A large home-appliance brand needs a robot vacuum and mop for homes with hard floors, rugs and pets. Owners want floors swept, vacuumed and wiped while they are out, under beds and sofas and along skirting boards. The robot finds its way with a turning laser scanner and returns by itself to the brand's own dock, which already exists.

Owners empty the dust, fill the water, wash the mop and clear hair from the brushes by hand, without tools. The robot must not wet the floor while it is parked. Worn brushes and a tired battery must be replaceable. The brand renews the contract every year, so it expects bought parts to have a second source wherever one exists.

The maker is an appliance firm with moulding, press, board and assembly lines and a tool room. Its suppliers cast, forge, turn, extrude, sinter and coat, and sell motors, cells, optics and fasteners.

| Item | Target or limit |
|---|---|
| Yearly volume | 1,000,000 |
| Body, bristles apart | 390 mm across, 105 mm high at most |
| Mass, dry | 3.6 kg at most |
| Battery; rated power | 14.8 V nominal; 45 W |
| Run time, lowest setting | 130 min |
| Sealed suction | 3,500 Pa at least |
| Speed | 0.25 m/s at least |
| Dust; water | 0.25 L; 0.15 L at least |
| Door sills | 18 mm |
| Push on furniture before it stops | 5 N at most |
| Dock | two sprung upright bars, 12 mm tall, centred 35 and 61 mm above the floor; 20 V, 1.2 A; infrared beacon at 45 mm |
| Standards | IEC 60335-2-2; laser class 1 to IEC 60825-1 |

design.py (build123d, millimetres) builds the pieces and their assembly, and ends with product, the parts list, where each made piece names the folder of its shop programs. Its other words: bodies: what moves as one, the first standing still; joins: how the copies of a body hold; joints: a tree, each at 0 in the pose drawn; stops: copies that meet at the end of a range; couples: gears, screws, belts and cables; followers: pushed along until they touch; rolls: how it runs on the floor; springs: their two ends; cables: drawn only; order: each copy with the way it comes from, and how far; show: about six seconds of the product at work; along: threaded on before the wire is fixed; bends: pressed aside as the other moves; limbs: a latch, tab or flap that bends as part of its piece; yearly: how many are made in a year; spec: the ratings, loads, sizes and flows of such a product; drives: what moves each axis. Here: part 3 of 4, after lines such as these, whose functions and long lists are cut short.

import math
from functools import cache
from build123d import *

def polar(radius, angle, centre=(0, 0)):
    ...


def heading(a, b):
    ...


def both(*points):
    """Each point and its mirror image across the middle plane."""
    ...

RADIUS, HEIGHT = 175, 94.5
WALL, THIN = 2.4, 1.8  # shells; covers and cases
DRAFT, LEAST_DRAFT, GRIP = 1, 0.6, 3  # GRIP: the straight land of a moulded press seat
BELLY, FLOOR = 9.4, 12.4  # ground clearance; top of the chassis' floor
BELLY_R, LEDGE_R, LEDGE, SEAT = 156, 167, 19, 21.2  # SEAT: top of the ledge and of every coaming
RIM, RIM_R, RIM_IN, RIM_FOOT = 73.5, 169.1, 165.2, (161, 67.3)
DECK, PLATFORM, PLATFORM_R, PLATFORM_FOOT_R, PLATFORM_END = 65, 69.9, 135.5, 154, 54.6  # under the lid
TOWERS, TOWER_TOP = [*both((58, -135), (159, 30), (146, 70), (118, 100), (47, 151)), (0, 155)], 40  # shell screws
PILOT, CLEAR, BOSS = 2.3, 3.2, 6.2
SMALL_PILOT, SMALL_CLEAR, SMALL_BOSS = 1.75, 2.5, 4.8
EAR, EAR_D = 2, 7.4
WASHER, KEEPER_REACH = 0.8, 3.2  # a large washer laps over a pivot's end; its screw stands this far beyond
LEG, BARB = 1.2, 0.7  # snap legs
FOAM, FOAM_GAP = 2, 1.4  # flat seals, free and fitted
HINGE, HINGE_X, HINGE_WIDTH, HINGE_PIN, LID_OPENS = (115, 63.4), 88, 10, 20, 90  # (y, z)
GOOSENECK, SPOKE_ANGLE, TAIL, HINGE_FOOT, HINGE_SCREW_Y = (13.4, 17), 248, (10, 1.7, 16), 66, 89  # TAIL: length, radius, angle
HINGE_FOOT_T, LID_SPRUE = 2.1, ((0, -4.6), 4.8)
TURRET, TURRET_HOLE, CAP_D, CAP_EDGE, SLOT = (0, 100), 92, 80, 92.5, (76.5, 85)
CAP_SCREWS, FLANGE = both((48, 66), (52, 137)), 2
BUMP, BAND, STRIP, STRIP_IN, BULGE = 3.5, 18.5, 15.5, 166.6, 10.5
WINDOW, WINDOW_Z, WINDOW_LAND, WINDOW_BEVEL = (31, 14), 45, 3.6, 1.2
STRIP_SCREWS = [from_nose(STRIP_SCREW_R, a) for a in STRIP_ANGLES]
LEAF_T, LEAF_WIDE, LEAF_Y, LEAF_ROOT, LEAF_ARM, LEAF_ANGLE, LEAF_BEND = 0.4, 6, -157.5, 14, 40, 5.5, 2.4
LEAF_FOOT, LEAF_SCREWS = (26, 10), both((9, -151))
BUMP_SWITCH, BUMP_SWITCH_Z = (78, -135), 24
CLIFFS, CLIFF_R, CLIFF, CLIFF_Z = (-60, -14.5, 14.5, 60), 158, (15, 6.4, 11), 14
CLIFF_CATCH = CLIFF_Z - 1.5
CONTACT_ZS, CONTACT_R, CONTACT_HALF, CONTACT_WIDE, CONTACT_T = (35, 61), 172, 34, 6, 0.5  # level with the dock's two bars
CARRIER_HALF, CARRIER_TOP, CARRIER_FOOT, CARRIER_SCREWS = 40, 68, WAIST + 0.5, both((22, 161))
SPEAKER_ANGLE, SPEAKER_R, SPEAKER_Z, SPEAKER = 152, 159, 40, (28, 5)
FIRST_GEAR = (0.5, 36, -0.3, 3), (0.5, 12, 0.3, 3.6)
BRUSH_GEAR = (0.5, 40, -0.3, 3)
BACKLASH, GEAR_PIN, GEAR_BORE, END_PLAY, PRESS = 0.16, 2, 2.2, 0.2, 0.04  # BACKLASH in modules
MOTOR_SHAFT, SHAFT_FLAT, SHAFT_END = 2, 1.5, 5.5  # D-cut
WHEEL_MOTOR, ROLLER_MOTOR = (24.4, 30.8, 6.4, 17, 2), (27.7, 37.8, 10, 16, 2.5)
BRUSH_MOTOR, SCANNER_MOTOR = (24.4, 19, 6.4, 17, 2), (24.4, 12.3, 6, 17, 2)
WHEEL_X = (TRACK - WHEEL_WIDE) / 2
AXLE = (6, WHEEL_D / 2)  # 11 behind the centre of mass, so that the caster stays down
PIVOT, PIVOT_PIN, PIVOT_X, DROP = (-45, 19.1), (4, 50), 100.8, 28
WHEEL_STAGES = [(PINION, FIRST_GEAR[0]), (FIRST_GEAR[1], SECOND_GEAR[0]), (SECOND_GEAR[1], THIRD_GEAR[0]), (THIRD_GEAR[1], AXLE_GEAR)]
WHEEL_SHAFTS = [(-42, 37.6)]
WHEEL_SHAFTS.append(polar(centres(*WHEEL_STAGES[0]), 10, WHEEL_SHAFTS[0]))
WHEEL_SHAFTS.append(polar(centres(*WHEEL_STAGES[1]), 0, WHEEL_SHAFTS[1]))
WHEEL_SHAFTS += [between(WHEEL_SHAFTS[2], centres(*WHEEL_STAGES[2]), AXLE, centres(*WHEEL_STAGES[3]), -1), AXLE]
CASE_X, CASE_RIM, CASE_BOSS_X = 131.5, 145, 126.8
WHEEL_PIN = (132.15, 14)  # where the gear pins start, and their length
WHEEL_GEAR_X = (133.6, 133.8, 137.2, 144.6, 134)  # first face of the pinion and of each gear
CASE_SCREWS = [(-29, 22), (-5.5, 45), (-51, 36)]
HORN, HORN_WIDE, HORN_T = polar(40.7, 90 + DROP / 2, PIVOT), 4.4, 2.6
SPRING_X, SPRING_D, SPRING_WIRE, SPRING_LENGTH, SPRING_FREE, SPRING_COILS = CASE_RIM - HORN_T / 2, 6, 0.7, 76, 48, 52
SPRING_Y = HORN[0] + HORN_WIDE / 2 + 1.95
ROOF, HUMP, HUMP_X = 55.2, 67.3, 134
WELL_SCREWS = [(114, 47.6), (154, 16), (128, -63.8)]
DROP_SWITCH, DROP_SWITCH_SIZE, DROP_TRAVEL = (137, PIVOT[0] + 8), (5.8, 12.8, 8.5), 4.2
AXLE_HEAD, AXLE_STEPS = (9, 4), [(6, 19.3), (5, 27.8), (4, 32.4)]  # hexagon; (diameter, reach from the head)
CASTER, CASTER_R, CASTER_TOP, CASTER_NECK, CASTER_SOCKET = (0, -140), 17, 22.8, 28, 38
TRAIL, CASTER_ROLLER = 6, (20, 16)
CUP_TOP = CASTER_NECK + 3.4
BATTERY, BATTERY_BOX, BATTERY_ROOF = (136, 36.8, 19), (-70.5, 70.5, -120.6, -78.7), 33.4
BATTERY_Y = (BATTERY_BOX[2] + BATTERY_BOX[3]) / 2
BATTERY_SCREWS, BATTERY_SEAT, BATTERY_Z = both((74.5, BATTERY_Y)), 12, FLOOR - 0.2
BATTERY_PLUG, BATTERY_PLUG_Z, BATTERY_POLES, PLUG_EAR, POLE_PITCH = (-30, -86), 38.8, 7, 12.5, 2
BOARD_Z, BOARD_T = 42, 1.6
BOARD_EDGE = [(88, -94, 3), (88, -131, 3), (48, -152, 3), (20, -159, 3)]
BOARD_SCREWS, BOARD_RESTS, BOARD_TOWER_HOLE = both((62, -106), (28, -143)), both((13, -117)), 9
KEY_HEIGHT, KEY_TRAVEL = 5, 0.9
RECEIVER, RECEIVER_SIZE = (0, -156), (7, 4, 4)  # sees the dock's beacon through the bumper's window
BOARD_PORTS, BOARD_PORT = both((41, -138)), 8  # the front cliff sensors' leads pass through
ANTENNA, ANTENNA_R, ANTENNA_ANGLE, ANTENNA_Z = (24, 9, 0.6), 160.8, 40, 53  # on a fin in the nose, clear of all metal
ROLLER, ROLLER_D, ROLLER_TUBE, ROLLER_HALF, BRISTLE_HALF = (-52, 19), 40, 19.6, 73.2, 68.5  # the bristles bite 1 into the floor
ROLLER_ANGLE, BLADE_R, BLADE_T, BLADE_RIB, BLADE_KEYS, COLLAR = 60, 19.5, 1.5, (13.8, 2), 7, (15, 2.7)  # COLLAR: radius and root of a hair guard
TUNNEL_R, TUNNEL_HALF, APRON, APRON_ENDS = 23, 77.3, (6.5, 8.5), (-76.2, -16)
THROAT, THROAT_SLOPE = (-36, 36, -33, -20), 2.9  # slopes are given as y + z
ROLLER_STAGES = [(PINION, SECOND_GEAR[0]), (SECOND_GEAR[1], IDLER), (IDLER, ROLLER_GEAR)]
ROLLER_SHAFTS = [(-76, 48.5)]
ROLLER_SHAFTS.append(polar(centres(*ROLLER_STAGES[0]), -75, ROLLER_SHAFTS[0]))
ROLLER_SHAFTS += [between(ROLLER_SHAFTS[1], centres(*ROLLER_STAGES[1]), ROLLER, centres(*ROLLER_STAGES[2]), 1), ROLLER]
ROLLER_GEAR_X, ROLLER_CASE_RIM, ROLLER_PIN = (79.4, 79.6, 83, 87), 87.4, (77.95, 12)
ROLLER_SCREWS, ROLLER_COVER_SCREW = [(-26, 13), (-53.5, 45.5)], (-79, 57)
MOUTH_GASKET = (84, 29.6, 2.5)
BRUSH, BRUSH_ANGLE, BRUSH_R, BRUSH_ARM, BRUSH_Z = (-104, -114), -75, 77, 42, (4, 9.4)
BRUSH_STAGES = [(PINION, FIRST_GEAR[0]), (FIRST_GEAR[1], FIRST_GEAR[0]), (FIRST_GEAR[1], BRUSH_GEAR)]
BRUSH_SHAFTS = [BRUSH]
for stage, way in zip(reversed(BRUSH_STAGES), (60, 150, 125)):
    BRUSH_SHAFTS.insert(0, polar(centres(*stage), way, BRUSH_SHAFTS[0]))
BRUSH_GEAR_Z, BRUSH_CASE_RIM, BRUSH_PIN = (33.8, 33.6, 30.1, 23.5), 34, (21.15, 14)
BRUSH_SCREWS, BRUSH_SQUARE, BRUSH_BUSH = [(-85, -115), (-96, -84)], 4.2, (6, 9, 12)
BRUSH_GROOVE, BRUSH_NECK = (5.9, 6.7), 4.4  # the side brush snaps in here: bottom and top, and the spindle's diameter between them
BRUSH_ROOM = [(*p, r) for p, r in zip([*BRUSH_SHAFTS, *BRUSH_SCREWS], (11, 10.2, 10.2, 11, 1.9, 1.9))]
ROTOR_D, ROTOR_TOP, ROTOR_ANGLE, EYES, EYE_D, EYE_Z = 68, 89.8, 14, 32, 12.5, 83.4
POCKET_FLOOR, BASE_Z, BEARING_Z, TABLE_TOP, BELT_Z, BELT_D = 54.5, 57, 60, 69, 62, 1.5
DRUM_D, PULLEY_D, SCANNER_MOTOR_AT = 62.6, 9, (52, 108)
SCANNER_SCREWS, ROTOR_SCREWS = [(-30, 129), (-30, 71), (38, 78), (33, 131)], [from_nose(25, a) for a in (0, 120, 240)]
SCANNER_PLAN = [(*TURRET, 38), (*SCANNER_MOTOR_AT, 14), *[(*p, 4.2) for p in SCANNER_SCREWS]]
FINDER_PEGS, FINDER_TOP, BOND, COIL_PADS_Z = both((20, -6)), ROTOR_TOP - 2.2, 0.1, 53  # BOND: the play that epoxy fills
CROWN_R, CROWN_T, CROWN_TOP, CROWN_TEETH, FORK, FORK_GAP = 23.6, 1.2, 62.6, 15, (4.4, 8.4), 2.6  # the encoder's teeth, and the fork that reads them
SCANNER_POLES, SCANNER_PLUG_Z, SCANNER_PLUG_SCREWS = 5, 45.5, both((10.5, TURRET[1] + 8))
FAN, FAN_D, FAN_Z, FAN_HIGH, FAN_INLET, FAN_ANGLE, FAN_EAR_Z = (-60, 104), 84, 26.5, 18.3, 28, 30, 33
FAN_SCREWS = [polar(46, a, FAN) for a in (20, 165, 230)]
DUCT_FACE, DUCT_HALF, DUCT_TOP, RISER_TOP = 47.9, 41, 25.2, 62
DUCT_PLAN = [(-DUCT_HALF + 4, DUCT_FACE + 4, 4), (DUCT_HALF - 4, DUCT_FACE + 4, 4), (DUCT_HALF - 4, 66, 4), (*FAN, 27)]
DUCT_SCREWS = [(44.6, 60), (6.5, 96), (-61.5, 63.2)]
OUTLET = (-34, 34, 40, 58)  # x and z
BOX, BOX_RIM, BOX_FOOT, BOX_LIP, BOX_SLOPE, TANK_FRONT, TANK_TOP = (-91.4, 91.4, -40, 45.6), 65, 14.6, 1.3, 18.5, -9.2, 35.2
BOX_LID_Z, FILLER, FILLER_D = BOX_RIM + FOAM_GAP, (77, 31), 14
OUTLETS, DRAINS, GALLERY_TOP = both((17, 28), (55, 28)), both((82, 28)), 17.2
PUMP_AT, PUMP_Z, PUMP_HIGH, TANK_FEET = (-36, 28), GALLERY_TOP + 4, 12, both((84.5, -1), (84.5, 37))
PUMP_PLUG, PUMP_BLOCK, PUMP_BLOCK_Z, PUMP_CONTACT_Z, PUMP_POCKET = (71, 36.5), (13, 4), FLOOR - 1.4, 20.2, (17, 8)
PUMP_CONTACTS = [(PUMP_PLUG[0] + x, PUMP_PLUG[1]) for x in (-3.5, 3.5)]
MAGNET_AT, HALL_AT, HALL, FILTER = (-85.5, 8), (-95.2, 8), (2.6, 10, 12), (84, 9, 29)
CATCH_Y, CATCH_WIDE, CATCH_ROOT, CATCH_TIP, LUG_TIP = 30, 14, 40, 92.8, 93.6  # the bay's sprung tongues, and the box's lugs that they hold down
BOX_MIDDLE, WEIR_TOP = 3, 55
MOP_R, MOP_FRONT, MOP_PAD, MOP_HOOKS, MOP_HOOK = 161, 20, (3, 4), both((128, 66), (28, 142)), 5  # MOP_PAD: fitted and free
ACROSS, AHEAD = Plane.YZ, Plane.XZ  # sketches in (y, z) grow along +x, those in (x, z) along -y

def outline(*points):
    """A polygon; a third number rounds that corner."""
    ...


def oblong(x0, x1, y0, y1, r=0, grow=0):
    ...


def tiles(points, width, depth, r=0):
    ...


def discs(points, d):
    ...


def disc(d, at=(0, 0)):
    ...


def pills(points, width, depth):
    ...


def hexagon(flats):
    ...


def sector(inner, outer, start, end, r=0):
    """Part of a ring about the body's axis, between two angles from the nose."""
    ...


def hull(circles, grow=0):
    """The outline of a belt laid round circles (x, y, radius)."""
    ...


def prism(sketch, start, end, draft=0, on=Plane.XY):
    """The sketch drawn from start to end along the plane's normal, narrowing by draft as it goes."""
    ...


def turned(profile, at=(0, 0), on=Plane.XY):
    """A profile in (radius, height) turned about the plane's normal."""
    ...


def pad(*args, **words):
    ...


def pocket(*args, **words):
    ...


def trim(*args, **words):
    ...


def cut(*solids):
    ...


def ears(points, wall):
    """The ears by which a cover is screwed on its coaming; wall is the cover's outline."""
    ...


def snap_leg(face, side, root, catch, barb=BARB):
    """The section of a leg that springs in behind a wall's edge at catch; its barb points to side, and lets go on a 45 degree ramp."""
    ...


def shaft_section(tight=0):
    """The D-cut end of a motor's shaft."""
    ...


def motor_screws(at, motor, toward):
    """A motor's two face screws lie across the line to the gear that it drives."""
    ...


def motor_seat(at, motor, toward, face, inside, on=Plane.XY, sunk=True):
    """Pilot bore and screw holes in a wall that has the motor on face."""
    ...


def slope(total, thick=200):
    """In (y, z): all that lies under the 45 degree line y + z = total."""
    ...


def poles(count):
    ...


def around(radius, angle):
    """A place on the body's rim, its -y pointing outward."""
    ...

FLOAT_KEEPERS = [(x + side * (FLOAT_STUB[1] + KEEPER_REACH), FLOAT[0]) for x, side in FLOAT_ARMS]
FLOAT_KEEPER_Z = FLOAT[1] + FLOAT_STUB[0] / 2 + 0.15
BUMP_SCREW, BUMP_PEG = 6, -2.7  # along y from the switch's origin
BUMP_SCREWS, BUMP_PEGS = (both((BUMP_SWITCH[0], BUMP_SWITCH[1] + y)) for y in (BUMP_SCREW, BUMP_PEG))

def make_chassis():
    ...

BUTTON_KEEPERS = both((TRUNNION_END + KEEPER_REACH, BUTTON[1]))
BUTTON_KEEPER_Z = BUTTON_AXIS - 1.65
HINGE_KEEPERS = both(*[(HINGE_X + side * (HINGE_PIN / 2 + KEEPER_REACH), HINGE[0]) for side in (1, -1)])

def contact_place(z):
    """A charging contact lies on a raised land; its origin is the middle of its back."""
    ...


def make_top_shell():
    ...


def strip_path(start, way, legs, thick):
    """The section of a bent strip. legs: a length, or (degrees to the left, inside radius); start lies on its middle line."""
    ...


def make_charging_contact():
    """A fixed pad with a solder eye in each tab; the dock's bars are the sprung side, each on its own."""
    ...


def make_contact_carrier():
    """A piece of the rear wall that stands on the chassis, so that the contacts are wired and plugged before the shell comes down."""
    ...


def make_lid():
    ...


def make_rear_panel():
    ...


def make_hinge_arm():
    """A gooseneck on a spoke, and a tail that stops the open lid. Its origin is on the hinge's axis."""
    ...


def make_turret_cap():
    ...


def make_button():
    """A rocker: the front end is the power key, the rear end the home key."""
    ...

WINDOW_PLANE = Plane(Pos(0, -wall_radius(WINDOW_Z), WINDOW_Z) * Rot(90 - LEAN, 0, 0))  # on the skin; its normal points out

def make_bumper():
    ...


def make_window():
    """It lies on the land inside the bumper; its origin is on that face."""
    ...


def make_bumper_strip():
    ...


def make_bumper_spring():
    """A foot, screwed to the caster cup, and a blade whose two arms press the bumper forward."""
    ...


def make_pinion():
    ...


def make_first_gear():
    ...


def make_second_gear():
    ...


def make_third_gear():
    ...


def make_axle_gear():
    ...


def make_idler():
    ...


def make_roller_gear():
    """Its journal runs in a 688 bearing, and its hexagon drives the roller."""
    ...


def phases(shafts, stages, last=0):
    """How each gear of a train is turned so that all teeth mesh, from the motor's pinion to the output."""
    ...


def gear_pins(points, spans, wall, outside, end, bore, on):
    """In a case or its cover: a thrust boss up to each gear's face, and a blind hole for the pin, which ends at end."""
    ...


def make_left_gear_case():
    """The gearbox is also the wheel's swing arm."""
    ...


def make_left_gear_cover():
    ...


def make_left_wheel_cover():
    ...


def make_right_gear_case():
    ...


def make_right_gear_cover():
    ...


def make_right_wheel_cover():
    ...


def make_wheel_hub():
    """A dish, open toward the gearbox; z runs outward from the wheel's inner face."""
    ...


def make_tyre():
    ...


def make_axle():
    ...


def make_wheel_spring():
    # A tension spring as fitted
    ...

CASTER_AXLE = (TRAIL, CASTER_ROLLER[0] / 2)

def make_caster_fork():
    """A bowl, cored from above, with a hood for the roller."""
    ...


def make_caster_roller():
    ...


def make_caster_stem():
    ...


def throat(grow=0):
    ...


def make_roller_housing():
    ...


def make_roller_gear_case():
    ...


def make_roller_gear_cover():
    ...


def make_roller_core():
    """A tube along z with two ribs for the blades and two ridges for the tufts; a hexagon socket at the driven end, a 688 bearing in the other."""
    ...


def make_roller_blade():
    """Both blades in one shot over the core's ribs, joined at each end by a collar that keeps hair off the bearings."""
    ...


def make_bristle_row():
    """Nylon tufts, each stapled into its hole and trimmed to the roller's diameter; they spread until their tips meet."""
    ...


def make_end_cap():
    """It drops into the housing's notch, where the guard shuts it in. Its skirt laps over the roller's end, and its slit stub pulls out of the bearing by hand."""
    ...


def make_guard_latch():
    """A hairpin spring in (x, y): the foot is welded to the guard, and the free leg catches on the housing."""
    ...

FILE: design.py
def make_mouth_gasket():
    """It lies on the hood's slope, and the box squeezes it by three tenths."""
    wide, long, thick = MOUTH_GASKET
    with BuildPart() as gasket:
        pad(tiles([(0, 0)], wide, long, 6), 0, thick)
        pocket(tiles([(0, 0)], wide - 9, long - 6.2, 3), 0, thick)
    return gasket.part


# ---- Side brush ----

BRUSH_GEAR_SPANS = [(z - FIRST_GEAR[0][3] - FIRST_GEAR[1][3], z) for z in BRUSH_GEAR_Z[1:3]]
TUFT_ROOT, ARM_Z = (7, 3.4, 1.8), 5.6  # length, width, thickness; the arms' underside


def make_brush_case():
    floor, foot = SEAT + THIN, BRUSH_Z[1] + 0.9
    with BuildPart() as case:
        pad(hull(BRUSH_ROOM, 1.6), BRUSH_CASE_RIM, SEAT, LEAST_DRAFT)
        pocket(hull(BRUSH_ROOM), BRUSH_CASE_RIM, floor, LEAST_DRAFT)
        pad(discs(BRUSH_SCREWS, BOSS + 0.3), floor, BRUSH_CASE_RIM, LEAST_DRAFT)
        pocket(discs(BRUSH_SCREWS, CLEAR + 0.3), BRUSH_CASE_RIM, SEAT, LEAST_DRAFT)
        pad(disc(13, BRUSH), SEAT, foot, DRAFT)
        pocket(disc(BRUSH_BUSH[1] - PRESS, BRUSH), floor, floor - BRUSH_BUSH[2])
        pocket(disc(BRUSH_BUSH[1] + 0.3, BRUSH), floor, floor - BRUSH_BUSH[2] + 7, DRAFT)
        pocket(disc(BRUSH_BUSH[0] + 1, BRUSH), floor, foot)
        gear_pins(BRUSH_SHAFTS[1:3], [a - END_PLAY for a, _ in BRUSH_GEAR_SPANS], floor, SEAT, BRUSH_PIN[0], GEAR_PIN - PRESS, Plane.XY)
        pad(disc(3, BRUSH_SHAFTS[0]), floor, BRUSH_CASE_RIM + THIN - SHAFT_END - 0.4, DRAFT)  # keeps the pinion on its shaft
    return case.part


def make_brush_cover():
    top = BRUSH_CASE_RIM + THIN
    with BuildPart() as cover:
        pad(hull(BRUSH_ROOM, 1.6), BRUSH_CASE_RIM, top)
        pad(disc(4, BRUSH), BRUSH_CASE_RIM, BRUSH_GEAR_Z[3] + BRUSH_GEAR[3] + END_PLAY, DRAFT)  # holds the output gear down
        gear_pins(BRUSH_SHAFTS[1:3], [b + END_PLAY for _, b in BRUSH_GEAR_SPANS], BRUSH_CASE_RIM, top, sum(BRUSH_PIN), GEAR_PIN + 0.05, Plane.XY)
        pocket(discs(BRUSH_SCREWS, CLEAR), BRUSH_CASE_RIM, top)
        motor_seat(BRUSH_SHAFTS[0], BRUSH_MOTOR, BRUSH_SHAFTS[1], top, BRUSH_CASE_RIM)
    return cover.part


def make_side_brush():
    low, top = BRUSH_Z
    with BuildPart() as brush:
        add(turned(outline((0, low), (10.4, low), (12, ARM_Z), (11.4, top, 2), (0, top))))
        with BuildPart(mode=Mode.PRIVATE) as arm:
            pad(oblong(8, BRUSH_ARM, ARM_Z, top - 0.6), -2.9, 2.9, on=AHEAD)
            fillet(arm.faces().sort_by(Axis.Z)[-1].edges().sort_by(SortBy.LENGTH)[-2:], 1.2)
            pocket(oblong(BRUSH_ARM - TUFT_ROOT[0], BRUSH_ARM, -TUFT_ROOT[1] / 2, TUFT_ROOT[1] / 2), ARM_Z, ARM_Z + TUFT_ROOT[2])
        with PolarLocations(0, 3):
            add(arm.part)
        cut(turned(outline((6.2, top), (6.4, low + 2), (9.2, low + 2), (9.4, top))))
        pocket(tiles([(0, 0)], BRUSH_SQUARE + 0.1, BRUSH_SQUARE + 0.1, 0.5), top, low + 1)
        pad(disc(7) - disc(BRUSH_NECK + 0.1), BRUSH_GROOVE[0] + 0.05, BRUSH_GROOVE[1] - 0.1)  # four soft corners snap into the spindle's groove
    return brush.part


def make_tuft():
    """Nylon bristles, fanned out where they lie on the floor: rows of (radius, underside, thickness, width)."""
    low = ARM_Z
    rows = [(BRUSH_ARM, low, TUFT_ROOT[2], TUFT_ROOT[1]), (46, 3.9, 1.8, 4.2), (51, 1.8, 1.6, 5), (58, 0.35, 1.3, 6), (65, 0.05, 1.1, 7.5), (71, 0.2, 0.9, 9.5), (BRUSH_R, 0.8, 0.8, 11.5)]
    with BuildPart() as tuft:
        loft([ACROSS.offset(r) * oblong(-wide / 2, wide / 2, z, z + thick).face() for r, z, thick, wide in rows])
        pad(oblong(BRUSH_ARM - TUFT_ROOT[0], BRUSH_ARM, -TUFT_ROOT[1] / 2, TUFT_ROOT[1] / 2), low, low + TUFT_ROOT[2])
    return tuft.part


def ring(outer, inner, high):
    with BuildPart() as part:
        pad(disc(outer), 0, high)
        pocket(disc(inner), 0, high)
    return part.part


def make_felt_washer():
    return ring(12.2, BRUSH_BUSH[0], 1)

# ---- Scanner; the rotor's pieces look along -y ----


def make_scanner_base():
    top = BASE_Z + 2
    with BuildPart() as base:
        pad(hull(SCANNER_PLAN), BASE_Z, top)
        pad(disc(23.4, TURRET), top, BEARING_Z, DRAFT)
        # A 6804 bearing, 20 x 32 x 7, is bonded on the spigot, and the coil in it
        r, end = 10 - BOND / 4, BEARING_Z + 7
        add(turned(outline((0, BEARING_Z), (r, BEARING_Z), (r - 0.07, end - 0.5), (r - 0.5, end), (0, end)), TURRET))
        pocket(disc(16 + BOND, TURRET), end, top)
        pocket(disc(16.4, TURRET), end, top + GRIP, DRAFT)
        pocket(disc(12.6, TURRET), BASE_Z, top)
        pitch = 360 / CROWN_TEETH  # the encoder's crown; its narrow rear tooth passes the fork as the laser looks ahead
        for k in range(CROWN_TEETH):
            half = pitch / (4 if k else 8)
            tooth = sector(CROWN_R - CROWN_T / 2, CROWN_R + CROWN_T / 2, 180 + k * pitch - half, 180 + k * pitch + half)
            add(Pos(*TURRET) * prism(tooth, top, CROWN_TOP, DRAFT))
        pocket(discs(SCANNER_SCREWS, SMALL_CLEAR), BASE_Z, top)
        motor_seat(SCANNER_MOTOR_AT, SCANNER_MOTOR, TURRET, BASE_Z, top)
    return base.part


def make_turntable():
    """The belt runs on its drum, between its lip and the hood's rim."""
    drum, lip, deck = DRUM_D / 2, BELT_Z - 1, BEARING_Z + 7
    with BuildPart() as table:
        add(turned(outline((14.6, TABLE_TOP), (drum - 0.1, TABLE_TOP), (drum, BELT_Z + 1), (drum, lip), (ROTOR_D / 2, lip), (ROTOR_D / 2, lip - 1.3), (drum - THIN, lip - 1.3),
                           (drum - 2, deck), (18, deck), (17.8, BEARING_Z), (16.4, BEARING_Z), (16 + BOND, BEARING_Z + 0.8),
                           (16 + BOND / 4, deck), (14.6, deck))))
        pad(discs(ROTOR_SCREWS, SMALL_BOSS + 0.1), deck, deck - 4, LEAST_DRAFT)
        pocket(discs(ROTOR_SCREWS, SMALL_PILOT + 0.05), TABLE_TOP, BEARING_Z, LEAST_DRAFT)
        pocket(discs(FINDER_PEGS, 2.5 - PRESS), deck, TABLE_TOP)
        pocket(tiles([(0, CROWN_R)], FORK[0] + 0.5, FORK[1] + 0.5), deck, TABLE_TOP)
    return table.part


def eye_holes():
    return prism(discs(both((EYES / 2, EYE_Z)), EYE_D - 2), 60, 21, on=AHEAD)


def make_scanner_hood():
    r, rim = ROTOR_D / 2, BELT_Z + 1.1
    with BuildPart() as hood:
        add(turned(outline((0, ROTOR_TOP), (r - 0.4, ROTOR_TOP, 0.8), (r, rim), (DRUM_D / 2 + 0.35, rim), (DRUM_D / 2 + 0.05, ROTOR_TOP - 1.6), (0, ROTOR_TOP - 1.6))))
        pad(discs(ROTOR_SCREWS, 7.8), ROTOR_TOP - 1, TABLE_TOP, LEAST_DRAFT)
        pocket(discs(ROTOR_SCREWS, 5.2), ROTOR_TOP, TABLE_TOP + THIN, LEAST_DRAFT)
        pocket(discs(ROTOR_SCREWS, SMALL_CLEAR), TABLE_TOP, ROTOR_TOP)
        pad(discs(FINDER_PEGS, 2.6), ROTOR_TOP - 1, FINDER_TOP, DRAFT)  # clamp the range finder on its pegs
        pocket(disc(12), ROTOR_TOP, ROTOR_TOP - 0.3)
        cut(eye_holes())
    return hood.part


def make_pulley():
    with BuildPart() as pulley:
        with BuildSketch(Plane.XZ):
            add(oblong(0, PULLEY_D / 2 + 1.3, -1.9, 1.9))
            add(hull([(PULLEY_D / 2 + 0.8, 0, 0.8), (PULLEY_D, 0, 1.4)]), mode=Mode.SUBTRACT)
        revolve(axis=Axis.Z)
        pocket(shaft_section(PRESS), -2, 2)
    return pulley.part


def make_belt():
    loop = hull([(*TURRET, (DRUM_D + BELT_D) / 2), (*SCANNER_MOTOR_AT, (PULLEY_D + BELT_D) / 2)]).wire()
    with BuildPart() as belt:
        with BuildSketch(Plane(loop @ 0, z_dir=loop % 0)):
            Circle(BELT_D / 2)
        sweep(path=loop)
    return belt.part


def make_range_finder():
    with BuildPart() as finder:
        pad(oblong(-23, 23, -17, 3, 2), TABLE_TOP, FINDER_TOP)
        pad(tiles(both((EYES / 2, -22)), EYE_D + 1, 20), EYE_Z - 7, FINDER_TOP)  # laser and lens barrels
        trim(disc(DRUM_D - 0.4), TABLE_TOP, ROTOR_TOP)
        pad(oblong(-15, 15, 2, 14, 2), TABLE_TOP, TABLE_TOP + 4)  # its board
        pad(oblong(-5, 5, 12, CROWN_R + FORK[1] / 2 + 0.8, 1), TABLE_TOP, TABLE_TOP + 1.2)
        pad(discs(FINDER_PEGS, 2.5), TABLE_TOP, TABLE_TOP - 2)
    return finder.part


def make_angle_sensor():
    """A slotted photo-interrupter under the range finder's board; it reaches through the turntable and straddles the crown."""
    with BuildPart() as sensor:
        pad(tiles([(0, CROWN_R)], *FORK), TABLE_TOP, BASE_Z + 2.6)
        pocket(tiles([(0, CROWN_R)], FORK[0], FORK_GAP), BASE_Z, CROWN_TOP + 0.8)
    return sensor.part


def make_fixed_coil():
    """The scanner's five contact pads lie on the block under it."""
    with BuildPart() as coil:
        pad(disc(16), 0, 7)
        pocket(disc(6), 1, 7)
        pad(tiles([(0, 0)], SCANNER_POLES * POLE_PITCH + 1, 4.2), 0, COIL_PADS_Z - BASE_Z - 2)
    return coil.part


def make_scanner_connector():
    """Sprung contacts, pressed in by 1 as the scanner is screwed down; its origin lies under them, level with the screws' bosses."""
    tip, ears_at = COIL_PADS_Z - SCANNER_PLUG_Z, [(x, y - TURRET[1]) for x, y in SCANNER_PLUG_SCREWS]
    with BuildPart() as connector:
        pad(hull([(*p, 3) for p in (*ears_at, *both((3, 0)))]), 0, 2)
        pad(tiles([(0, 0)], SCANNER_POLES * POLE_PITCH + 1, 6, 0.8), 0, tip - 1.5)
        add([Pos(x, 0, tip) * Rot(180, 0, 0) * plunger(1.2, 2) for x in poles(SCANNER_POLES)])
        pocket(discs(ears_at, SMALL_CLEAR), 0, 2)
    return connector.part


def make_turning_coil():
    return ring(16, 6, 2.4)


# ---- Fan and duct ----


def outlet(grow=0):
    return oblong(*OUTLET, 3 + grow, grow)


def make_duct():
    with BuildPart() as duct:
        for sink, mode in ((0, Mode.ADD), (THIN, Mode.SUBTRACT)):
            with BuildPart(mode=mode):
                pad(oblong(-DUCT_HALF, DUCT_HALF, DUCT_FACE, 70, 4 - sink, -sink), SEAT, RISER_TOP - sink, LEAST_DRAFT)
                trim(outline((40, 0), (40, RIM), (48.5 - sink, RIM), (67 - sink, DUCT_TOP - 1), (67 - sink, 0)), -60, 60, on=ACROSS)
                pad(hull(DUCT_PLAN, -sink), SEAT, DUCT_TOP - sink, LEAST_DRAFT)
        pocket(disc(FAN_INLET + 2, FAN), SEAT, DUCT_TOP)
        cut(duct_window())
        ears(DUCT_SCREWS, hull(DUCT_PLAN))
    return duct.part


def duct_window():
    return prism(outlet(), -DUCT_FACE + 30, -DUCT_FACE - THIN - 0.5, on=AHEAD)


def make_duct_gasket():
    with BuildPart() as gasket:
        pad(outlet(3.4), 0, 4)
        pocket(outlet(-0.6), 0, 4)
    return gasket.part


def make_duct_seal():
    with BuildPart() as seal:
        pad(hull(DUCT_PLAN, 0.2), 0, FOAM)
        pocket(hull(DUCT_PLAN, -2.8), 0, FOAM)
    return seal.part


def make_fan_gasket():
    return ring(50, FAN_INLET + 2, FOAM)


FAN_NOSE = 42.6


def make_exhaust_foam():
    with BuildPart() as foam:
        pad(tiles([(0, 0)], 40, FAN_HIGH, 1), 0, 4)
    return foam.part


def make_fan_case():
    """Its origin is the middle of the inlet; it blows toward +y."""
    with BuildPart() as case:
        pad(disc(FAN_D), 0, FAN_HIGH)
        fillet(case.edges().filter_by(GeomType.CIRCLE), 5)
        pad(oblong(-20, 20, 0, FAN_NOSE), 0, FAN_HIGH)
        pad(disc(34), FAN_HIGH, FAN_HIGH + 4.4, 5)  # motor
        eyes = [polar(math.dist(FAN, p), heading(FAN, p) - FAN_ANGLE) for p in FAN_SCREWS]
        for x, y in eyes:
            pad(hull([(x, y, EAR_D / 2), (x * 0.8, y * 0.8, 5)]), FAN_EAR_Z - FAN_Z, FAN_EAR_Z - FAN_Z + EAR)
        pocket(discs(eyes, CLEAR), 0, FAN_HIGH)
        add(turned(outline((0, THIN), (FAN_D / 2 - THIN, THIN, 3.2), (FAN_D / 2 - THIN, FAN_HIGH - THIN, 3.2), (0, FAN_HIGH - THIN))), mode=Mode.SUBTRACT)
        pocket(oblong(-18, 18, 0, FAN_NOSE), THIN, FAN_HIGH - THIN)
        pocket(disc(FAN_INLET), 0, THIN)
        pocket(disc(3.06), 0, FAN_HIGH + 4)
    return case.part


def make_fan_impeller():
    with BuildPart() as impeller:
        add(turned(outline((FAN_INLET / 2, 2.6), (32, 4), (32, 5), (FAN_INLET / 2, 3.6))))
        pad(disc(64), 10.5, 11.5)
        add([Rot(0, 0, a) * prism(strip_path((FAN_INLET / 2 + 1.5, 0), 50, [(58, 22)], 0.9), 3.6, 11) for a in range(0, 360, 40)])
        trim(disc(64), 0, FAN_HIGH)
        pad(disc(26), 11, FAN_HIGH - THIN - 0.5)  # outer rotor
        pad(disc(3), 8, FAN_HIGH + 3.9)
    return impeller.part


def make_fan_driver():
    with BuildPart() as driver:
        pad(outline((-17, -12, 3), (17, -12, 3), (12, 15, 3), (-8, 15, 3)), 0, 1.2)
        pad(tiles([(-4, 4)], 6, 6), 1.2, 2.2)
        pad(tiles([(0, -9.5)], 11, 4), 1.2, 3.8)  # socket
    return driver.part


# ---- Box: 0.30 L of dust above, 0.17 L of water below ----

BOX_WALL = 2
BOX_LEAN = math.tan(math.radians(DRAFT))


def box_back(z):
    return BOX[3] - (BOX_RIM - z) * BOX_LEAN


def tank_plan(grow=0):
    """The outline of the box's foot."""
    lost = (BOX_RIM - BOX_FOOT) * BOX_LEAN
    return outline(*[(side * (BOX[1] - lost + grow), y, r) for side, y, r in
                     ((-1, TANK_FRONT - grow, 0), (1, TANK_FRONT - grow, 0), (1, box_back(BOX_FOOT) + grow, 3.2 + grow), (-1, box_back(BOX_FOOT) + grow, 3.2 + grow))])


def box_inlet():
    return prism(throat(-0.8), WEIR_TOP, SEAT, LEAST_DRAFT)


def box_outlet():
    return prism(outlet(), -BOX[3] - 30, -BOX[3] + BOX_WALL + 1, on=AHEAD)


def make_box():
    shelf = TANK_TOP + BOX_WALL
    with BuildPart() as box:
        pad(oblong(*BOX, 4), BOX_RIM, BOX_FOOT, DRAFT)
        pocket(outline((-60, 0), (TANK_FRONT + 0.25, 0), (TANK_FRONT - 0.25, BOX_SLOPE - TANK_FRONT + 0.25), (-60, BOX_SLOPE + 60)), -100, 100, on=ACROSS)
        pad(oblong(*BOX, 4 + BOX_LIP, BOX_LIP), BOX_RIM, BOX_RIM - 2)
        with BuildPart(mode=Mode.SUBTRACT):  # dust chamber
            pad(oblong(*BOX, 2, -BOX_WALL), BOX_RIM, shelf, DRAFT)
            pad(oblong(BOX[0] + 3, BOX[1] - 3, -20, TANK_FRONT), shelf, SEAT, DRAFT)
            pocket(slope(BOX_SLOPE + BOX_WALL * math.sqrt(2)), -100, 100, on=ACROSS)
        with BuildPart():  # a weir round the inlet keeps the dirt in when the box is lifted
            pad(throat(1.1), SEAT, WEIR_TOP, LEAST_DRAFT)
            pocket(slope(BOX_SLOPE + 1), -100, 100, on=ACROSS)
        pocket(tank_plan(-1.7), BOX_FOOT, TANK_TOP, LEAST_DRAFT)
        pad(disc(4, PUMP_AT), TANK_TOP, PUMP_Z + PUMP_HIGH + 0.1, DRAFT)  # keeps the pump in its socket
        pad(disc(FILLER_D + 0.6, FILLER), shelf, BOX_LID_Z + THIN, LEAST_DRAFT)
        pocket(disc(FILLER_D - 3.6, FILLER), BOX_LID_Z + THIN, TANK_TOP, LEAST_DRAFT)
        front = box_back(shelf) - BOX_WALL - FILTER[1] + 0.1
        for side in (1, -1):  # guides of the filter
            end = FILTER[0] / 2 + 0.05
            pad(outline(*[(side * x, y) for x, y in ((end - 4, front), (end - 4, front - 1.8), (end + 1.8, front - 1.8), (end + 1.8, BOX[3] - 1.5), (end, BOX[3] - 1.5), (end, front))]),
                shelf, shelf + 10, LEAST_DRAFT)
        cut(box_inlet(), box_outlet())
    return box.part


def gallery(grow=0):
    return pills([(0, OUTLETS[0][1])], 2 * OUTLETS[2][0] + 5 + 2 * grow, 5 + 2 * grow)


def make_tank_floor():
    low = BOX_FOOT - THIN
    with BuildPart() as floor:
        pad(tank_plan(), low, BOX_FOOT)
        pad(tank_plan(-1.85), BOX_FOOT, BOX_FOOT + 1.5)  # tongue that locates the weld
        pocket(tank_plan(-3), BOX_FOOT, BOX_FOOT + 1.5)
        pad(gallery(1.5), BOX_FOOT, GALLERY_TOP)
        pocket(gallery(), BOX_FOOT, GALLERY_TOP)
        pad(discs(TANK_FEET, 6), low, FLOOR)
        pad(tiles(both((LUG_TIP - 3, CATCH_Y)), 6, 8, 1), low, BOX_FOOT)  # lugs
        pad(discs(OUTLETS, 4.3), low, BELLY)  # nozzles, which drip clear of the belly
        pad(discs(OUTLETS, 4.3), BELLY, BELLY - 0.6, 40)
        pocket(discs(OUTLETS, 1.2), 0, BOX_FOOT)
        pad(tiles([MAGNET_AT], 6, 9, 1), BOX_FOOT, low + 7.8, LEAST_DRAFT)  # the magnet's pocket opens below, so that it stays dry
        pocket(tiles([MAGNET_AT], 3.2, 6.2), low, low + 6.2, LEAST_DRAFT)
        # The pump's contacts face down in a dry pocket; their shanks and leads are potted in the cup on top of it
        roof = PUMP_CONTACT_Z + THIN
        pad(tiles([PUMP_PLUG], PUMP_POCKET[0] + 3.2, PUMP_POCKET[1] + 3.2, 3), BOX_FOOT, roof + 4, LEAST_DRAFT)
        pocket(tiles([PUMP_PLUG], *PUMP_POCKET, 1.5), low, PUMP_CONTACT_Z, DRAFT)
        pocket(tiles([PUMP_PLUG], *PUMP_POCKET, 1.5), roof + 4, roof, DRAFT)
        pocket(discs(PUMP_CONTACTS, 2.06), PUMP_CONTACT_Z, roof)
    return floor.part


def make_gallery_cover():
    with BuildPart() as cover:
        pad(gallery(1.5), GALLERY_TOP, GALLERY_TOP + 1.5)
        pad(gallery(-0.15), GALLERY_TOP, GALLERY_TOP - 0.6)
        pad(disc(7, PUMP_AT), GALLERY_TOP, GALLERY_TOP + 4)
        pocket(disc(3.6 - PRESS, PUMP_AT), GALLERY_TOP - 1, GALLERY_TOP + 4)
    return cover.part


def box_hook_windows():
    """Each leaves its hook on two torsion bars."""
    return prism(tiles(both((BOX[1] + BOX_LIP - 0.35, BOX_MIDDLE)), 1, 32), BOX_RIM - 2.05, HEIGHT)


def make_box_lid():
    top, edge = BOX_LID_Z + THIN, BOX[1] + BOX_LIP + 0.15
    with BuildPart() as lid:
        pad(oblong(*BOX, 4 + BOX_LIP, BOX_LIP), BOX_LID_Z, top)
        catch = BOX_RIM - 2.05
        for side in (1, -1):
            pad(tiles([(side * (edge - 0.6), BOX_MIDDLE)], 4, 38), BOX_LID_Z, top)
            pad(outline(*[(side * x, z) for x, z in ((edge, top), (edge + 1.4, top), (edge + 1.3, catch - 2.6), (edge + 0.3, catch - 2.6), (edge - 0.95, catch - 0.5),
                                                    (edge - 0.95, catch), (edge, catch))]), -BOX_MIDDLE - 8, 8 - BOX_MIDDLE, on=AHEAD)
        cut(box_hook_windows())
        # Two ribs keep the lid flat on its gasket; between them, a finger well on each side of the grip
        pad(tiles([(0, BOX_MIDDLE + y) for y in (-14.5, 14.5)], 172, 1.4), BOX_LID_Z, BOX_LID_Z - 8, LEAST_DRAFT)
        pad(tiles([(0, BOX_MIDDLE)], 48, 32, 3), BOX_LID_Z, BOX_LID_Z - 9, DRAFT)
        pocket(tiles([(0, BOX_MIDDLE + y) for y in (-7.6, 7.6)], 44.6, 13.2, 1.5), top, top - 9, DRAFT)
        pad(tiles([(0, BOX_MIDDLE)], 40, 1.9, 0.9), top, top + 5, DRAFT)
        pocket(disc(FILLER_D + 0.3, FILLER), BOX_LID_Z, top)
    return lid.part


def make_box_gasket():
    with BuildPart() as gasket:
        pad(oblong(*BOX, 4 + BOX_LIP, BOX_LIP - 0.1), 0, FOAM)
        pocket(oblong(*BOX, 2, -BOX_WALL), 0, FOAM)
    return gasket.part


def make_outlet_seal():
    return ring(10, 5, FOAM)


def make_fill_plug():
    r = FILLER_D / 2 - THIN + 0.15
    with BuildPart() as plug:
        add(turned(outline((0, 1.8), (FILLER_D / 2 - 0.2, 1.8, 0.8), (FILLER_D / 2 - 0.2, 0), (r, 0), (r, -4), (r - 0.7, -5), (r - 1.8, -5), (r - 2, 0), (0, 0))))
        pocket(disc(1), 0, 1.8)  # lets air into the tank
    return plug.part


def make_filter():
    """Pleats in a frame; its origin is the middle of its lower rear edge."""
    wide, deep, high = FILTER
    with BuildPart() as part:
        pad(oblong(-wide / 2, wide / 2, -deep, 0), 0, high)
        pocket(oblong(3 - wide / 2, wide / 2 - 3, -deep, 0), 2.5, high - 2.5)
        folds = [(2 - wide / 2 + k * (wide - 4) / 20, -1 - k % 2 * (deep - 3)) for k in range(21)]
        pad(outline(*folds, *[(x, y - 1.2) for x, y in reversed(folds)]), 2, high - 2)
    return part.part


def make_pump():
    """Its origin is the root of its outlet; the strainer hangs just over the tank's floor."""
    with BuildPart() as pump:
        pad(oblong(-6, 10, -14, 5, 2), 0, PUMP_HIGH)
        pad(disc(11.6, (-4, 6)), 10, 28, on=ACROSS)
        pad(disc(3.6), 0, -4)
        pad(disc(8, (2, -9.5)), 0, -5.8)
        pocket(discs([(0, 0), (2, -9.5)], 2.4), -6, 3)
        pocket(hull([(0, 0, 2), (2, -9.5, 2)]), 2, 5)  # the diaphragm's chamber
    return pump.part


def make_contact_rivet():
    with BuildPart() as rivet:
        add(turned(outline((0, 0.8), (2.5, 0.8, 0.5), (2.5, 0), (1, 0), (1, -4), (0, -4))))
    return rivet.part


def make_contact_block():
    """Two upright sprung contacts, which the box presses in by 1 of their 2 as it comes down."""
    tip = PUMP_CONTACT_Z - 0.8 - PUMP_BLOCK_Z
    with BuildPart() as block:
        pad(tiles([(0, 0)], *PUMP_BLOCK, 0.5), 0, tip - 1.5)
        add([Pos(x - PUMP_PLUG[0], 0, tip) * Rot(180, 0, 0) * plunger(1.5, 2) for x, _ in PUMP_CONTACTS])
    return block.part


# ---- Mop ----


def mop_plan(grow=0):
    with BuildSketch() as sketch:
        Circle(MOP_R + grow)
        add(outline(*[(x, y - grow) for x, y in ((-200, 46), (-112, 46), (-96, MOP_FRONT), (96, MOP_FRONT), (112, 46), (200, 46))], (200, -200), (-200, -200)), mode=Mode.SUBTRACT)
        fillet(sketch.vertices(), 6 + grow)
    return sketch.sketch


def mop_hook_windows():
    return prism(tiles([(x + math.copysign(0.8, x), y) for x, y in MOP_HOOKS], 1.6, MOP_HOOK), 0, FLOOR + BARB)


def make_mop_plate():
    low, top = MOP_PAD[0], MOP_PAD[0] + WALL
    with BuildPart() as plate:
        pad(mop_plan(), low, BELLY, 2)
        pocket(mop_plan(-2.2), BELLY, top, 2)
        for y, length in ((52, 290), (78, 270), (100, 240), (122, 196)):
            pad(tiles([(0, y)], length, 1.6), top, BELLY, DRAFT)
        pad(tiles(both((12, 96), (44, 96), (76, 90), (106, 76)), 1.6, 70), top, BELLY, DRAFT)
        pad(discs(OUTLETS, 8), top, BELLY - 0.2, DRAFT)  # the water falls through these on to the pad
        pocket(discs(OUTLETS, 5.2), BELLY, low, DRAFT)
        cut(mop_hook_windows())
        for x, y in MOP_HOOKS:  # about 25 N peel one side off
            pad(snap_leg(x, math.copysign(1, x), top, FLOOR), -y - MOP_HOOK / 2, -y + MOP_HOOK / 2, on=AHEAD)
    return plate.part


def make_mop_pad():
    """Thicker than the gap under the plate, so that it takes about 4 N of the weight off the wheels' stops."""
    with BuildPart() as cloth:
        pad(mop_plan(1), 0, MOP_PAD[1])  # microfibre with a sewn hem
    return cloth.part


# ---- Electrics and standard parts ----


def board_outline():
    return outline(*BOARD_EDGE, *[(-x, y, r) for x, y, r in reversed(BOARD_EDGE)])


def make_main_board():
    with BuildPart() as board:
        pad(board_outline(), 0, BOARD_T)
        pocket(discs(BOARD_SCREWS, CLEAR), 0, BOARD_T)
        pocket(discs(TOWERS[:2], BOARD_TOWER_HOLE), 0, BOARD_T)
        pocket(discs(BOARD_PORTS, BOARD_PORT), 0, BOARD_T)
    return board.part


def make_battery():
    """Four 18650 cells, two by two, sleeved with their protection board."""
    with BuildPart() as pack:
        pad(oblong(-BATTERY[1] / 2, BATTERY[1] / 2, 0, BATTERY[2], 9), -BATTERY[0] / 2, BATTERY[0] / 2, on=ACROSS)
        pad(tiles([(BATTERY_PLUG[0], BATTERY_PLUG[1] - BATTERY_Y)], BATTERY_POLES * POLE_PITCH + 2, 6), BATTERY[2] / 2, BATTERY[2])  # contact pads
    return pack.part


def make_battery_connector():
    """Sprung contacts, which also press the pack on its cover; its origin is on the screws' bosses."""
    tip = BATTERY_Z + BATTERY[2] - BATTERY_PLUG_Z
    with BuildPart() as connector:
        pad(tiles([(0, 0)], 2 * PLUG_EAR + 6, 7, 2), 0, 2)
        pad(tiles([(0, 0)], BATTERY_POLES * POLE_PITCH + 1, 7, 0.8), tip + 1, 3)
        pad(discs([(x, 0) for x in poles(BATTERY_POLES)], 1.2), tip, 0)
        pocket(discs(both((PLUG_EAR, 0)), SMALL_CLEAR), 0, 2)
    return connector.part


def make_antenna():
    with BuildPart() as antenna:
        pad(tiles([(0, 0)], *ANTENNA[:2], 1), 0, ANTENNA[2])
        pad(tiles([(0, 0)], 5, 2.4, 0.5), ANTENNA[2], ANTENNA[2] + 1.4)  # the coax is soldered here
    return antenna.part


def can_motor(d, length, boss, apart, thread, tabs=1):
    """The face lies on z = 0 and the can behind it."""
    with BuildPart() as motor:
        add(turned(outline((0, 1.2), (boss / 2, 1.2), (boss / 2, 0), (d / 2, 0, 0.9), (d / 2, 2.5 - length), (d / 2 - 0.5, 2.5 - length), (d / 2 - 0.5, -length), (0, -length))))
        pad(tiles(both((d / 3, 0)), 0.5, 2.4), -length, -length - tabs)
        pocket(disc(MOTOR_SHAFT + 0.04), 2, -length)
        pocket(discs(both((apart / 2, 0)), thread), 0, -4)
    return motor.part


def pin(d, start, end):
    with BuildPart() as rod:
        pad(disc(d), start, end)
        chamfer(rod.edges().filter_by(GeomType.CIRCLE), d / 10)
    return rod.part


def motor_shaft(back, end=SHAFT_END):
    with BuildPart() as shaft:
        add(pin(MOTOR_SHAFT, -back, end))
        pocket(oblong(SHAFT_FLAT - MOTOR_SHAFT / 2, MOTOR_SHAFT, -MOTOR_SHAFT, MOTOR_SHAFT), 2, end)
    return shaft.part


def make_wheel_motor_shaft():
    back = WHEEL_MOTOR[1] + 2.8
    with BuildPart() as shaft:
        add(motor_shaft(back + 2))
        pad(disc(12), -back, -back - 2.6)  # the encoder's magnet
    return shaft.part


def make_encoder_board():
    with BuildPart() as board:
        pad(disc(WHEEL_MOTOR[0] - 0.4), 0, -1.2)
        pad(tiles([(0, 8.8)], 10, 3.6), -1.2, -4.2)  # socket
        pad(discs([polar(7.8, a) for a in (225, 315)], 2.4), -1.2, -3)  # Hall sensors
        pocket(disc(4), 0, -2)
    return board.part


def screw(d, length, head, high, sunk=False):
    with BuildPart() as part:
        if sunk:
            add(turned(outline((0, 0), (head / 2, 0), (d / 2, (d - head) / 2), (d / 2, -length), (0, -length))))
            pocket(hexagon(0.62 * d), 0, -0.45 * d)
        else:
            add(turned(outline((0, high), (head / 2, high, high / 2), (head / 2, 0), (d / 2, 0), (d / 2, 0.8 * d - length), (0.1 * d, -length), (0, -length))))
            for width, depth in ((d, d / 4), (d / 4, d)):
                pocket(tiles([(0, 0)], width, depth), high, high / 3)
    return part.part


def pan_screw(d, length, head, high):
    with BuildPart() as part:
        add(turned(outline((0, high), (head / 2, high, high / 2), (head / 2, 0), (d / 2, 0), (d / 2, -length), (0, -length))))
        for width, depth in ((d, d / 4), (d / 4, d)):
            pocket(tiles([(0, 0)], width, depth), high, high / 3)
    return part.part


def make_cliff_sensor():
    long, wide, high = CLIFF
    with BuildPart() as sensor:
        pad(tiles([(0, 0)], long - 4, wide), 0, high)
        pad(tiles([(0, 0)], long, wide), high - 2, high)
        for side in (1, -1):
            pad(snap_leg(side * long / 2, side, high - 2, CLIFF_CATCH - CLIFF_Z), -2, 2, on=AHEAD)
        pad(discs(both((3.2, 0)), 4), 0, -1.2)  # emitter and receiver
        pad(tiles([(0, 0)], 7, 3.4), high, high + 3)  # socket
    return sensor.part


def make_bump_switch():
    with BuildPart() as switch:
        pad(oblong(-5.5, 5.5, -8, 2, 1), 0, 7.4)
        pad(oblong(-3.5, 3.5, 0, BUMP_SCREW + 2.4, 1), 0, 2)
        pocket(disc(SMALL_CLEAR, (0, BUMP_SCREW)), 0, 2)
        pocket(disc(2, (0, BUMP_PEG)), 0, 1.8)
        pocket(disc(3.1, (0, 4.4)), 8, -1, on=AHEAD)
    return switch.part


def plunger(d, length):
    """Its round tip is at the origin, and it runs along +z."""
    with BuildPart() as rod:
        add(turned(outline((0, 0), (d / 2, 0, d / 2 - 0.1), (d / 2, length), (0, length))))
    return rod.part


def make_drop_switch():
    with BuildPart() as switch:
        pad(tiles([(0, 0)], *DROP_SWITCH_SIZE[:2]), 0, DROP_SWITCH_SIZE[2])
        pad(disc(4), 0, -THIN)  # collar
        pocket(disc(2.1), -THIN, DROP_SWITCH_SIZE[2] - 1.5)
    return switch.part


def make_key_switch():
    with BuildPart() as switch:
        pad(tiles([(0, 0)], 6, 6), 0, 3.5)
        pad(tiles(both((3.7, 2.25), (3.7, -2.25)), 1.6, 0.7), 0, 0.3)
        pocket(disc(3.6), 3.5, 2.6 - KEY_TRAVEL)
    return switch.part


def make_beacon_receiver():
    wide, deep, high = RECEIVER_SIZE
    with BuildPart() as receiver:
        pad(tiles([(0, 0)], wide, deep), 0, high)
        pad(disc(3.4, (0, high / 2)), deep / 2, deep / 2 + 0.6, on=AHEAD)  # lens
    return receiver.part


def make_box_sensor():
    with BuildPart() as sensor:
        pad(tiles([(0, 0)], *HALL[:2]), 0, HALL[2])
    return sensor.part


def make_speaker():
    r, deep = SPEAKER[0] / 2, SPEAKER[1]
    with BuildPart() as speaker:
        add(turned(outline((0, -1), (r - 2, -0.2), (r - 2, 0), (r, 0), (r, -2.6), (6.8, -2.6), (6.8, -deep), (0, -deep))))
    return speaker.part


# ---- Places ----

SIDES = (1, -1)
UP, DOWN, LEFT, RIGHT, FRONT, REAR = (0, 0, 1), (0, 0, -1), (1, 0, 0), (-1, 0, 0), (0, -1, 0), (0, 1, 0)


def across(side, point, x, angle=0, facing=1):
    """On an axis across the robot, through point (y, z); facing 1 turns the piece's +z outward."""
    return Plane((side * x, *point), x_dir=(0, *polar(1, angle)), z_dir=(side * facing, 0, 0)).location


def upright(point, z, angle=0, facing=1):
    return Plane((*point, z), x_dir=(*polar(1, angle), 0), z_dir=(0, 0, facing)).location


def bearing_rings(bore, outside, width):
    race = round(bore + 0.32 * (outside - bore), 1)
    return ring(race, bore, width), ring(outside, race + 0.4, width)


WHEEL_PHASES = phases(WHEEL_SHAFTS, WHEEL_STAGES)
ROLLER_PHASES = phases(ROLLER_SHAFTS, ROLLER_STAGES, ROLLER_ANGLE)
BRUSH_PHASES = phases(BRUSH_SHAFTS, BRUSH_STAGES, BRUSH_ANGLE)
WHEEL_MOTOR_TURN, ROLLER_MOTOR_TURN, BRUSH_MOTOR_TURN = (heading(*shafts[:2]) + 90 for shafts in (WHEEL_SHAFTS, ROLLER_SHAFTS, BRUSH_SHAFTS))
SCANNER_MOTOR_TURN = heading(SCANNER_MOTOR_AT, TURRET) + 90
AT_FAN = upright(FAN, FAN_Z, FAN_ANGLE)
AT_ROTOR = upright(TURRET, 0, ROTOR_ANGLE)
AT_ROLLER = across(1, ROLLER, 0, ROLLER_ANGLE)
BOARD_TOP, BRUSH_TOP, MOUTH_Y = BOARD_Z + BOARD_T, BRUSH_CASE_RIM + THIN, (THROAT[2] + THROAT[3]) / 2
BUMP_TIP = (BUMP_SWITCH[0], -152.15, BUMP_SWITCH_Z + 4.4)
DROP_TIP = (*DROP_SWITCH, 52.35)

if __name__ == "__main__":
    pinion, first_gear, second_gear, third_gear, axle_gear = make_pinion(), make_first_gear(), make_second_gear(), make_third_gear(), make_axle_gear()
    hub, tyre, axle, wheel_spring = make_wheel_hub(), make_tyre(), make_axle(), make_wheel_spring()
    wheel_motor, wheel_motor_shaft, encoder = can_motor(*WHEEL_MOTOR), make_wheel_motor_shaft(), make_encoder_board()
    hinge_arm, contact, latch, tuft, bristles = make_hinge_arm(), make_charging_contact(), make_guard_latch(), make_tuft(), make_bristle_row()
    cliff_sensor, bump_switch, drop_switch, key_switch = make_cliff_sensor(), make_bump_switch(), make_drop_switch(), make_key_switch()
    bump_plunger, drop_plunger, key_plunger = plunger(3, 14), plunger(2, 9.4), pin(3.5, -2.3, 0)
    inner_686, outer_686 = bearing_rings(6, 13, 5)
    inner_688, outer_688 = bearing_rings(8, 16, 5)
    inner_6804, outer_6804 = bearing_rings(20, 32, 7)
    gear_pin, short_pin, pivot_pin, hinge_pin = pin(GEAR_PIN, 0, WHEEL_PIN[1]), pin(GEAR_PIN, 0, ROLLER_PIN[1]), pin(PIVOT_PIN[0], 0, PIVOT_PIN[1]), pin(3, 0, HINGE_PIN)
    large = {length: screw(2.9, length, 5.5, 2.4) for length in (6.5, 9.5, 13, 22)}
    small = {length: screw(2.2, length, 4.2, 1.8) for length in (6.5, 16)}
    m2, m25, washer = screw(2, 4, 4.48, 0, sunk=True), pan_screw(2.5, 5, 5, 2.1), ring(9, 3.2, WASHER)
    outlet_seal, rivet = make_outlet_seal(), make_contact_rivet()
    here = Location()

    assembly = Compound(children=[
        here * make_chassis(),  # Chassis-1
        here * make_top_shell(),  # Top shell-1
        *[upright(p, TOWER_TOP - WALL, 0, -1) * large[13] for p in TOWERS],  # Shell screw
        here * make_contact_carrier(),  # Contact carrier-1
        *[upright(p, CARRIER_FOOT + EAR) * large[9.5] for p in CARRIER_SCREWS],  # Carrier screw
        *[contact_place(z) * contact for z in CONTACT_ZS],  # Charging contact
        here * make_turret_cap(),  # Turret cap-1
        *[upright(p, DECK + FLANGE) * small[6.5] for p in CAP_SCREWS],  # Cap screw
        here * make_rear_panel(),  # Rear panel-1
        here * make_lid(),  # Lid-1
        *[Pos(side * HINGE_X, *HINGE) * hinge_arm for side in SIDES],  # Hinge arm
        *[across(side, HINGE, HINGE_X - HINGE_PIN / 2) * hinge_pin for side in SIDES],  # Hinge pin
        *[upright((side * HINGE_X, HINGE_SCREW_Y), HINGE_FOOT - HINGE_FOOT_T, 0, -1) * small[6.5] for side in SIDES],  # Lid screw

        *[upright(p, DECK) * washer for p in HINGE_KEEPERS],  # Hinge washer
        *[upright(p, DECK + WASHER) * large[6.5] for p in HINGE_KEEPERS],  # Hinge screw
        here * make_button(),  # Button-1
        *[upright(p, BUTTON_KEEPER_Z, 0, -1) * washer for p in BUTTON_KEEPERS],  # Button washer
        *[upright(p, BUTTON_KEEPER_Z - WASHER, 0, -1) * small[6.5] for p in BUTTON_KEEPERS],  # Button screw

        here * make_bumper(),  # Bumper-1
        WINDOW_PLANE.offset(-WINDOW_LAND).location * make_window(),  # Window-1
        here * make_bumper_strip(),  # Bumper strip-1
        *[upright(p, STRIP + 1.5, 0, -1) * small[6.5] for p in STRIP_SCREWS],  # Strip screw
        here * make_bumper_spring(),  # Bumper spring-1
        *[upright(p, CUP_TOP + LEAF_T) * small[6.5] for p in LEAF_SCREWS],  # Spring screw
        *[upright(p, BUMP_SWITCH_Z) * bump_switch for p in both(BUMP_SWITCH)],  # Bump switch
        *[Pos(*p) * Rot(-90, 0, 0) * bump_plunger for p in both(BUMP_TIP)],  # Bump plunger
        *[upright(p, BUMP_SWITCH_Z + 2) * small[6.5] for p in BUMP_SCREWS],  # Switch screw
        *[around(CLIFF_R, angle) * Pos(0, 0, CLIFF_Z) * cliff_sensor for angle in CLIFFS],  # Cliff sensor

        here * make_left_gear_case(),  # Left gear case-1
        here * make_right_gear_case(),  # Right gear case-1
        here * make_left_gear_cover(),  # Left gear cover-1
        here * make_right_gear_cover(),  # Right gear cover-1
        *[across(side, p, CASE_RIM - 0.2) * small[6.5] for side in SIDES for p in CASE_SCREWS],  # Gearbox screw
        *[across(side, WHEEL_SHAFTS[0], CASE_X, WHEEL_MOTOR_TURN) * wheel_motor for side in SIDES],  # Wheel motor
        *[across(side, WHEEL_SHAFTS[0], CASE_X, WHEEL_PHASES[0]) * wheel_motor_shaft for side in SIDES],  # Wheel motor shaft
        *[across(side, WHEEL_SHAFTS[0], CASE_X - WHEEL_MOTOR[1] - 1, 90 - 90 * side) * encoder for side in SIDES],  # Wheel encoder
        *[across(side, p, CASE_X + THIN) * m2 for side in SIDES for p in motor_screws(WHEEL_SHAFTS[0], WHEEL_MOTOR, WHEEL_SHAFTS[1])],  # Motor screw
        *[across(side, WHEEL_SHAFTS[0], WHEEL_GEAR_X[0], WHEEL_PHASES[0]) * pinion for side in SIDES],  # Pinion
        *[across(side, WHEEL_SHAFTS[1], WHEEL_GEAR_X[1], WHEEL_PHASES[1]) * first_gear for side in SIDES],  # First gear
        *[across(side, WHEEL_SHAFTS[2], WHEEL_GEAR_X[2], WHEEL_PHASES[2]) * second_gear for side in SIDES],  # Second gear
        *[across(side, WHEEL_SHAFTS[3], WHEEL_GEAR_X[3], WHEEL_PHASES[3], -1) * third_gear for side in SIDES],  # Third gear
        *[across(side, AXLE, WHEEL_GEAR_X[4], WHEEL_PHASES[4]) * axle_gear for side in SIDES],  # Axle gear
        *[across(side, p, WHEEL_PIN[0]) * gear_pin for side in SIDES for p in WHEEL_SHAFTS[1:4]],  # Gear pin
        *[across(side, AXLE, CASE_X + THIN - 5) * inner_686 for side in SIDES],  # Axle bearing inner
        *[across(side, AXLE, CASE_X + THIN - 5) * outer_686 for side in SIDES],  # Axle bearing outer
        *[across(side, AXLE, WHEEL_X + AXLE_HEAD[1]) * axle for side in SIDES],  # Axle
        *[across(side, AXLE, WHEEL_X) * hub for side in SIDES],  # Wheel hub
        *[across(side, AXLE, WHEEL_X) * tyre for side in SIDES],  # Tyre
        *[across(side, PIVOT, PIVOT_X) * pivot_pin for side in SIDES],  # Pivot pin
        here * make_left_wheel_cover(),  # Left wheel cover-1
        here * make_right_wheel_cover(),  # Right wheel cover-1
        *[upright((side * x, y), SEAT + EAR) * large[9.5] for side in SIDES for x, y in WELL_SCREWS],  # Well screw
        *[Pos(side * SPRING_X, SPRING_Y, HORN[1]) * Rot(-90, 0, 0) * wheel_spring for side in SIDES],  # Wheel spring
        *[upright(p, ROOF) * drop_switch for p in both(DROP_SWITCH)],  # Drop switch
        *[Pos(*p) * drop_plunger for p in both(DROP_TIP)],  # Drop plunger

        upright(CASTER, 0) * make_caster_fork(),  # Caster fork-1
        upright(CASTER, CASTER_SOCKET + 0.2) * make_caster_stem(),  # Caster stem-1
        across(1, (CASTER[1] + TRAIL, CASTER_AXLE[1]), 0) * make_caster_roller(),  # Caster roller-1
        across(1, (CASTER[1] + TRAIL, CASTER_AXLE[1]), -12) * pin(3, 0, 24),  # Caster axle-1

        here * make_roller_housing(),  # Roller housing-1
        *[upright(p, FLOAT_KEEPER_Z) * washer for p in FLOAT_KEEPERS],  # Float washer
        *[upright(p, FLOAT_KEEPER_Z + WASHER) * large[6.5] for p in FLOAT_KEEPERS],  # Float screw
        here * make_roller_gear_case(),  # Roller gear case-1
        here * make_roller_gear_cover(),  # Roller gear cover-1
        *[across(1, p, ROLLER_CASE_RIM + 1.6) * small[16] for p in ROLLER_SCREWS],  # Roller case screw
        across(1, ROLLER_COVER_SCREW, ROLLER_CASE_RIM + 1.6) * small[6.5],  # Gearbox screw
        across(1, ROLLER_SHAFTS[0], TUNNEL_HALF, ROLLER_MOTOR_TURN) * can_motor(*ROLLER_MOTOR, tabs=3),  # Roller motor-1
        across(1, ROLLER_SHAFTS[0], TUNNEL_HALF, ROLLER_PHASES[0]) * motor_shaft(ROLLER_MOTOR[1] - 0.5),  # Roller motor shaft-1
        *[across(1, p, TUNNEL_HALF + THIN) * m25 for p in motor_screws(ROLLER_SHAFTS[0], ROLLER_MOTOR, ROLLER_SHAFTS[1])],  # Roller motor screw
        across(1, ROLLER_SHAFTS[0], ROLLER_GEAR_X[0], ROLLER_PHASES[0]) * pinion,  # Pinion
        across(1, ROLLER_SHAFTS[1], ROLLER_GEAR_X[1], ROLLER_PHASES[1]) * second_gear,  # Second gear
        across(1, ROLLER_SHAFTS[2], ROLLER_GEAR_X[2], ROLLER_PHASES[2]) * make_idler(),  # Idler-1
        across(1, ROLLER, ROLLER_GEAR_X[3], ROLLER_PHASES[3], -1) * make_roller_gear(),  # Roller gear-1
        *[across(1, p, ROLLER_PIN[0]) * short_pin for p in ROLLER_SHAFTS[1:3]],  # Short gear pin
        *[across(1, ROLLER, x) * inner_688 for x in (TUNNEL_HALF + THIN - 5, -ROLLER_HALF)],  # Roller bearing inner
        *[across(1, ROLLER, x) * outer_688 for x in (TUNNEL_HALF + THIN - 5, -ROLLER_HALF)],  # Roller bearing outer
        AT_ROLLER * make_roller_core(),  # Roller core-1
        AT_ROLLER * make_roller_blade(),  # Roller blade-1
        *[AT_ROLLER * Rot(0, 0, a) * bristles for a in (0, 180)],  # Bristle row
        here * make_end_cap(),  # End cap-1
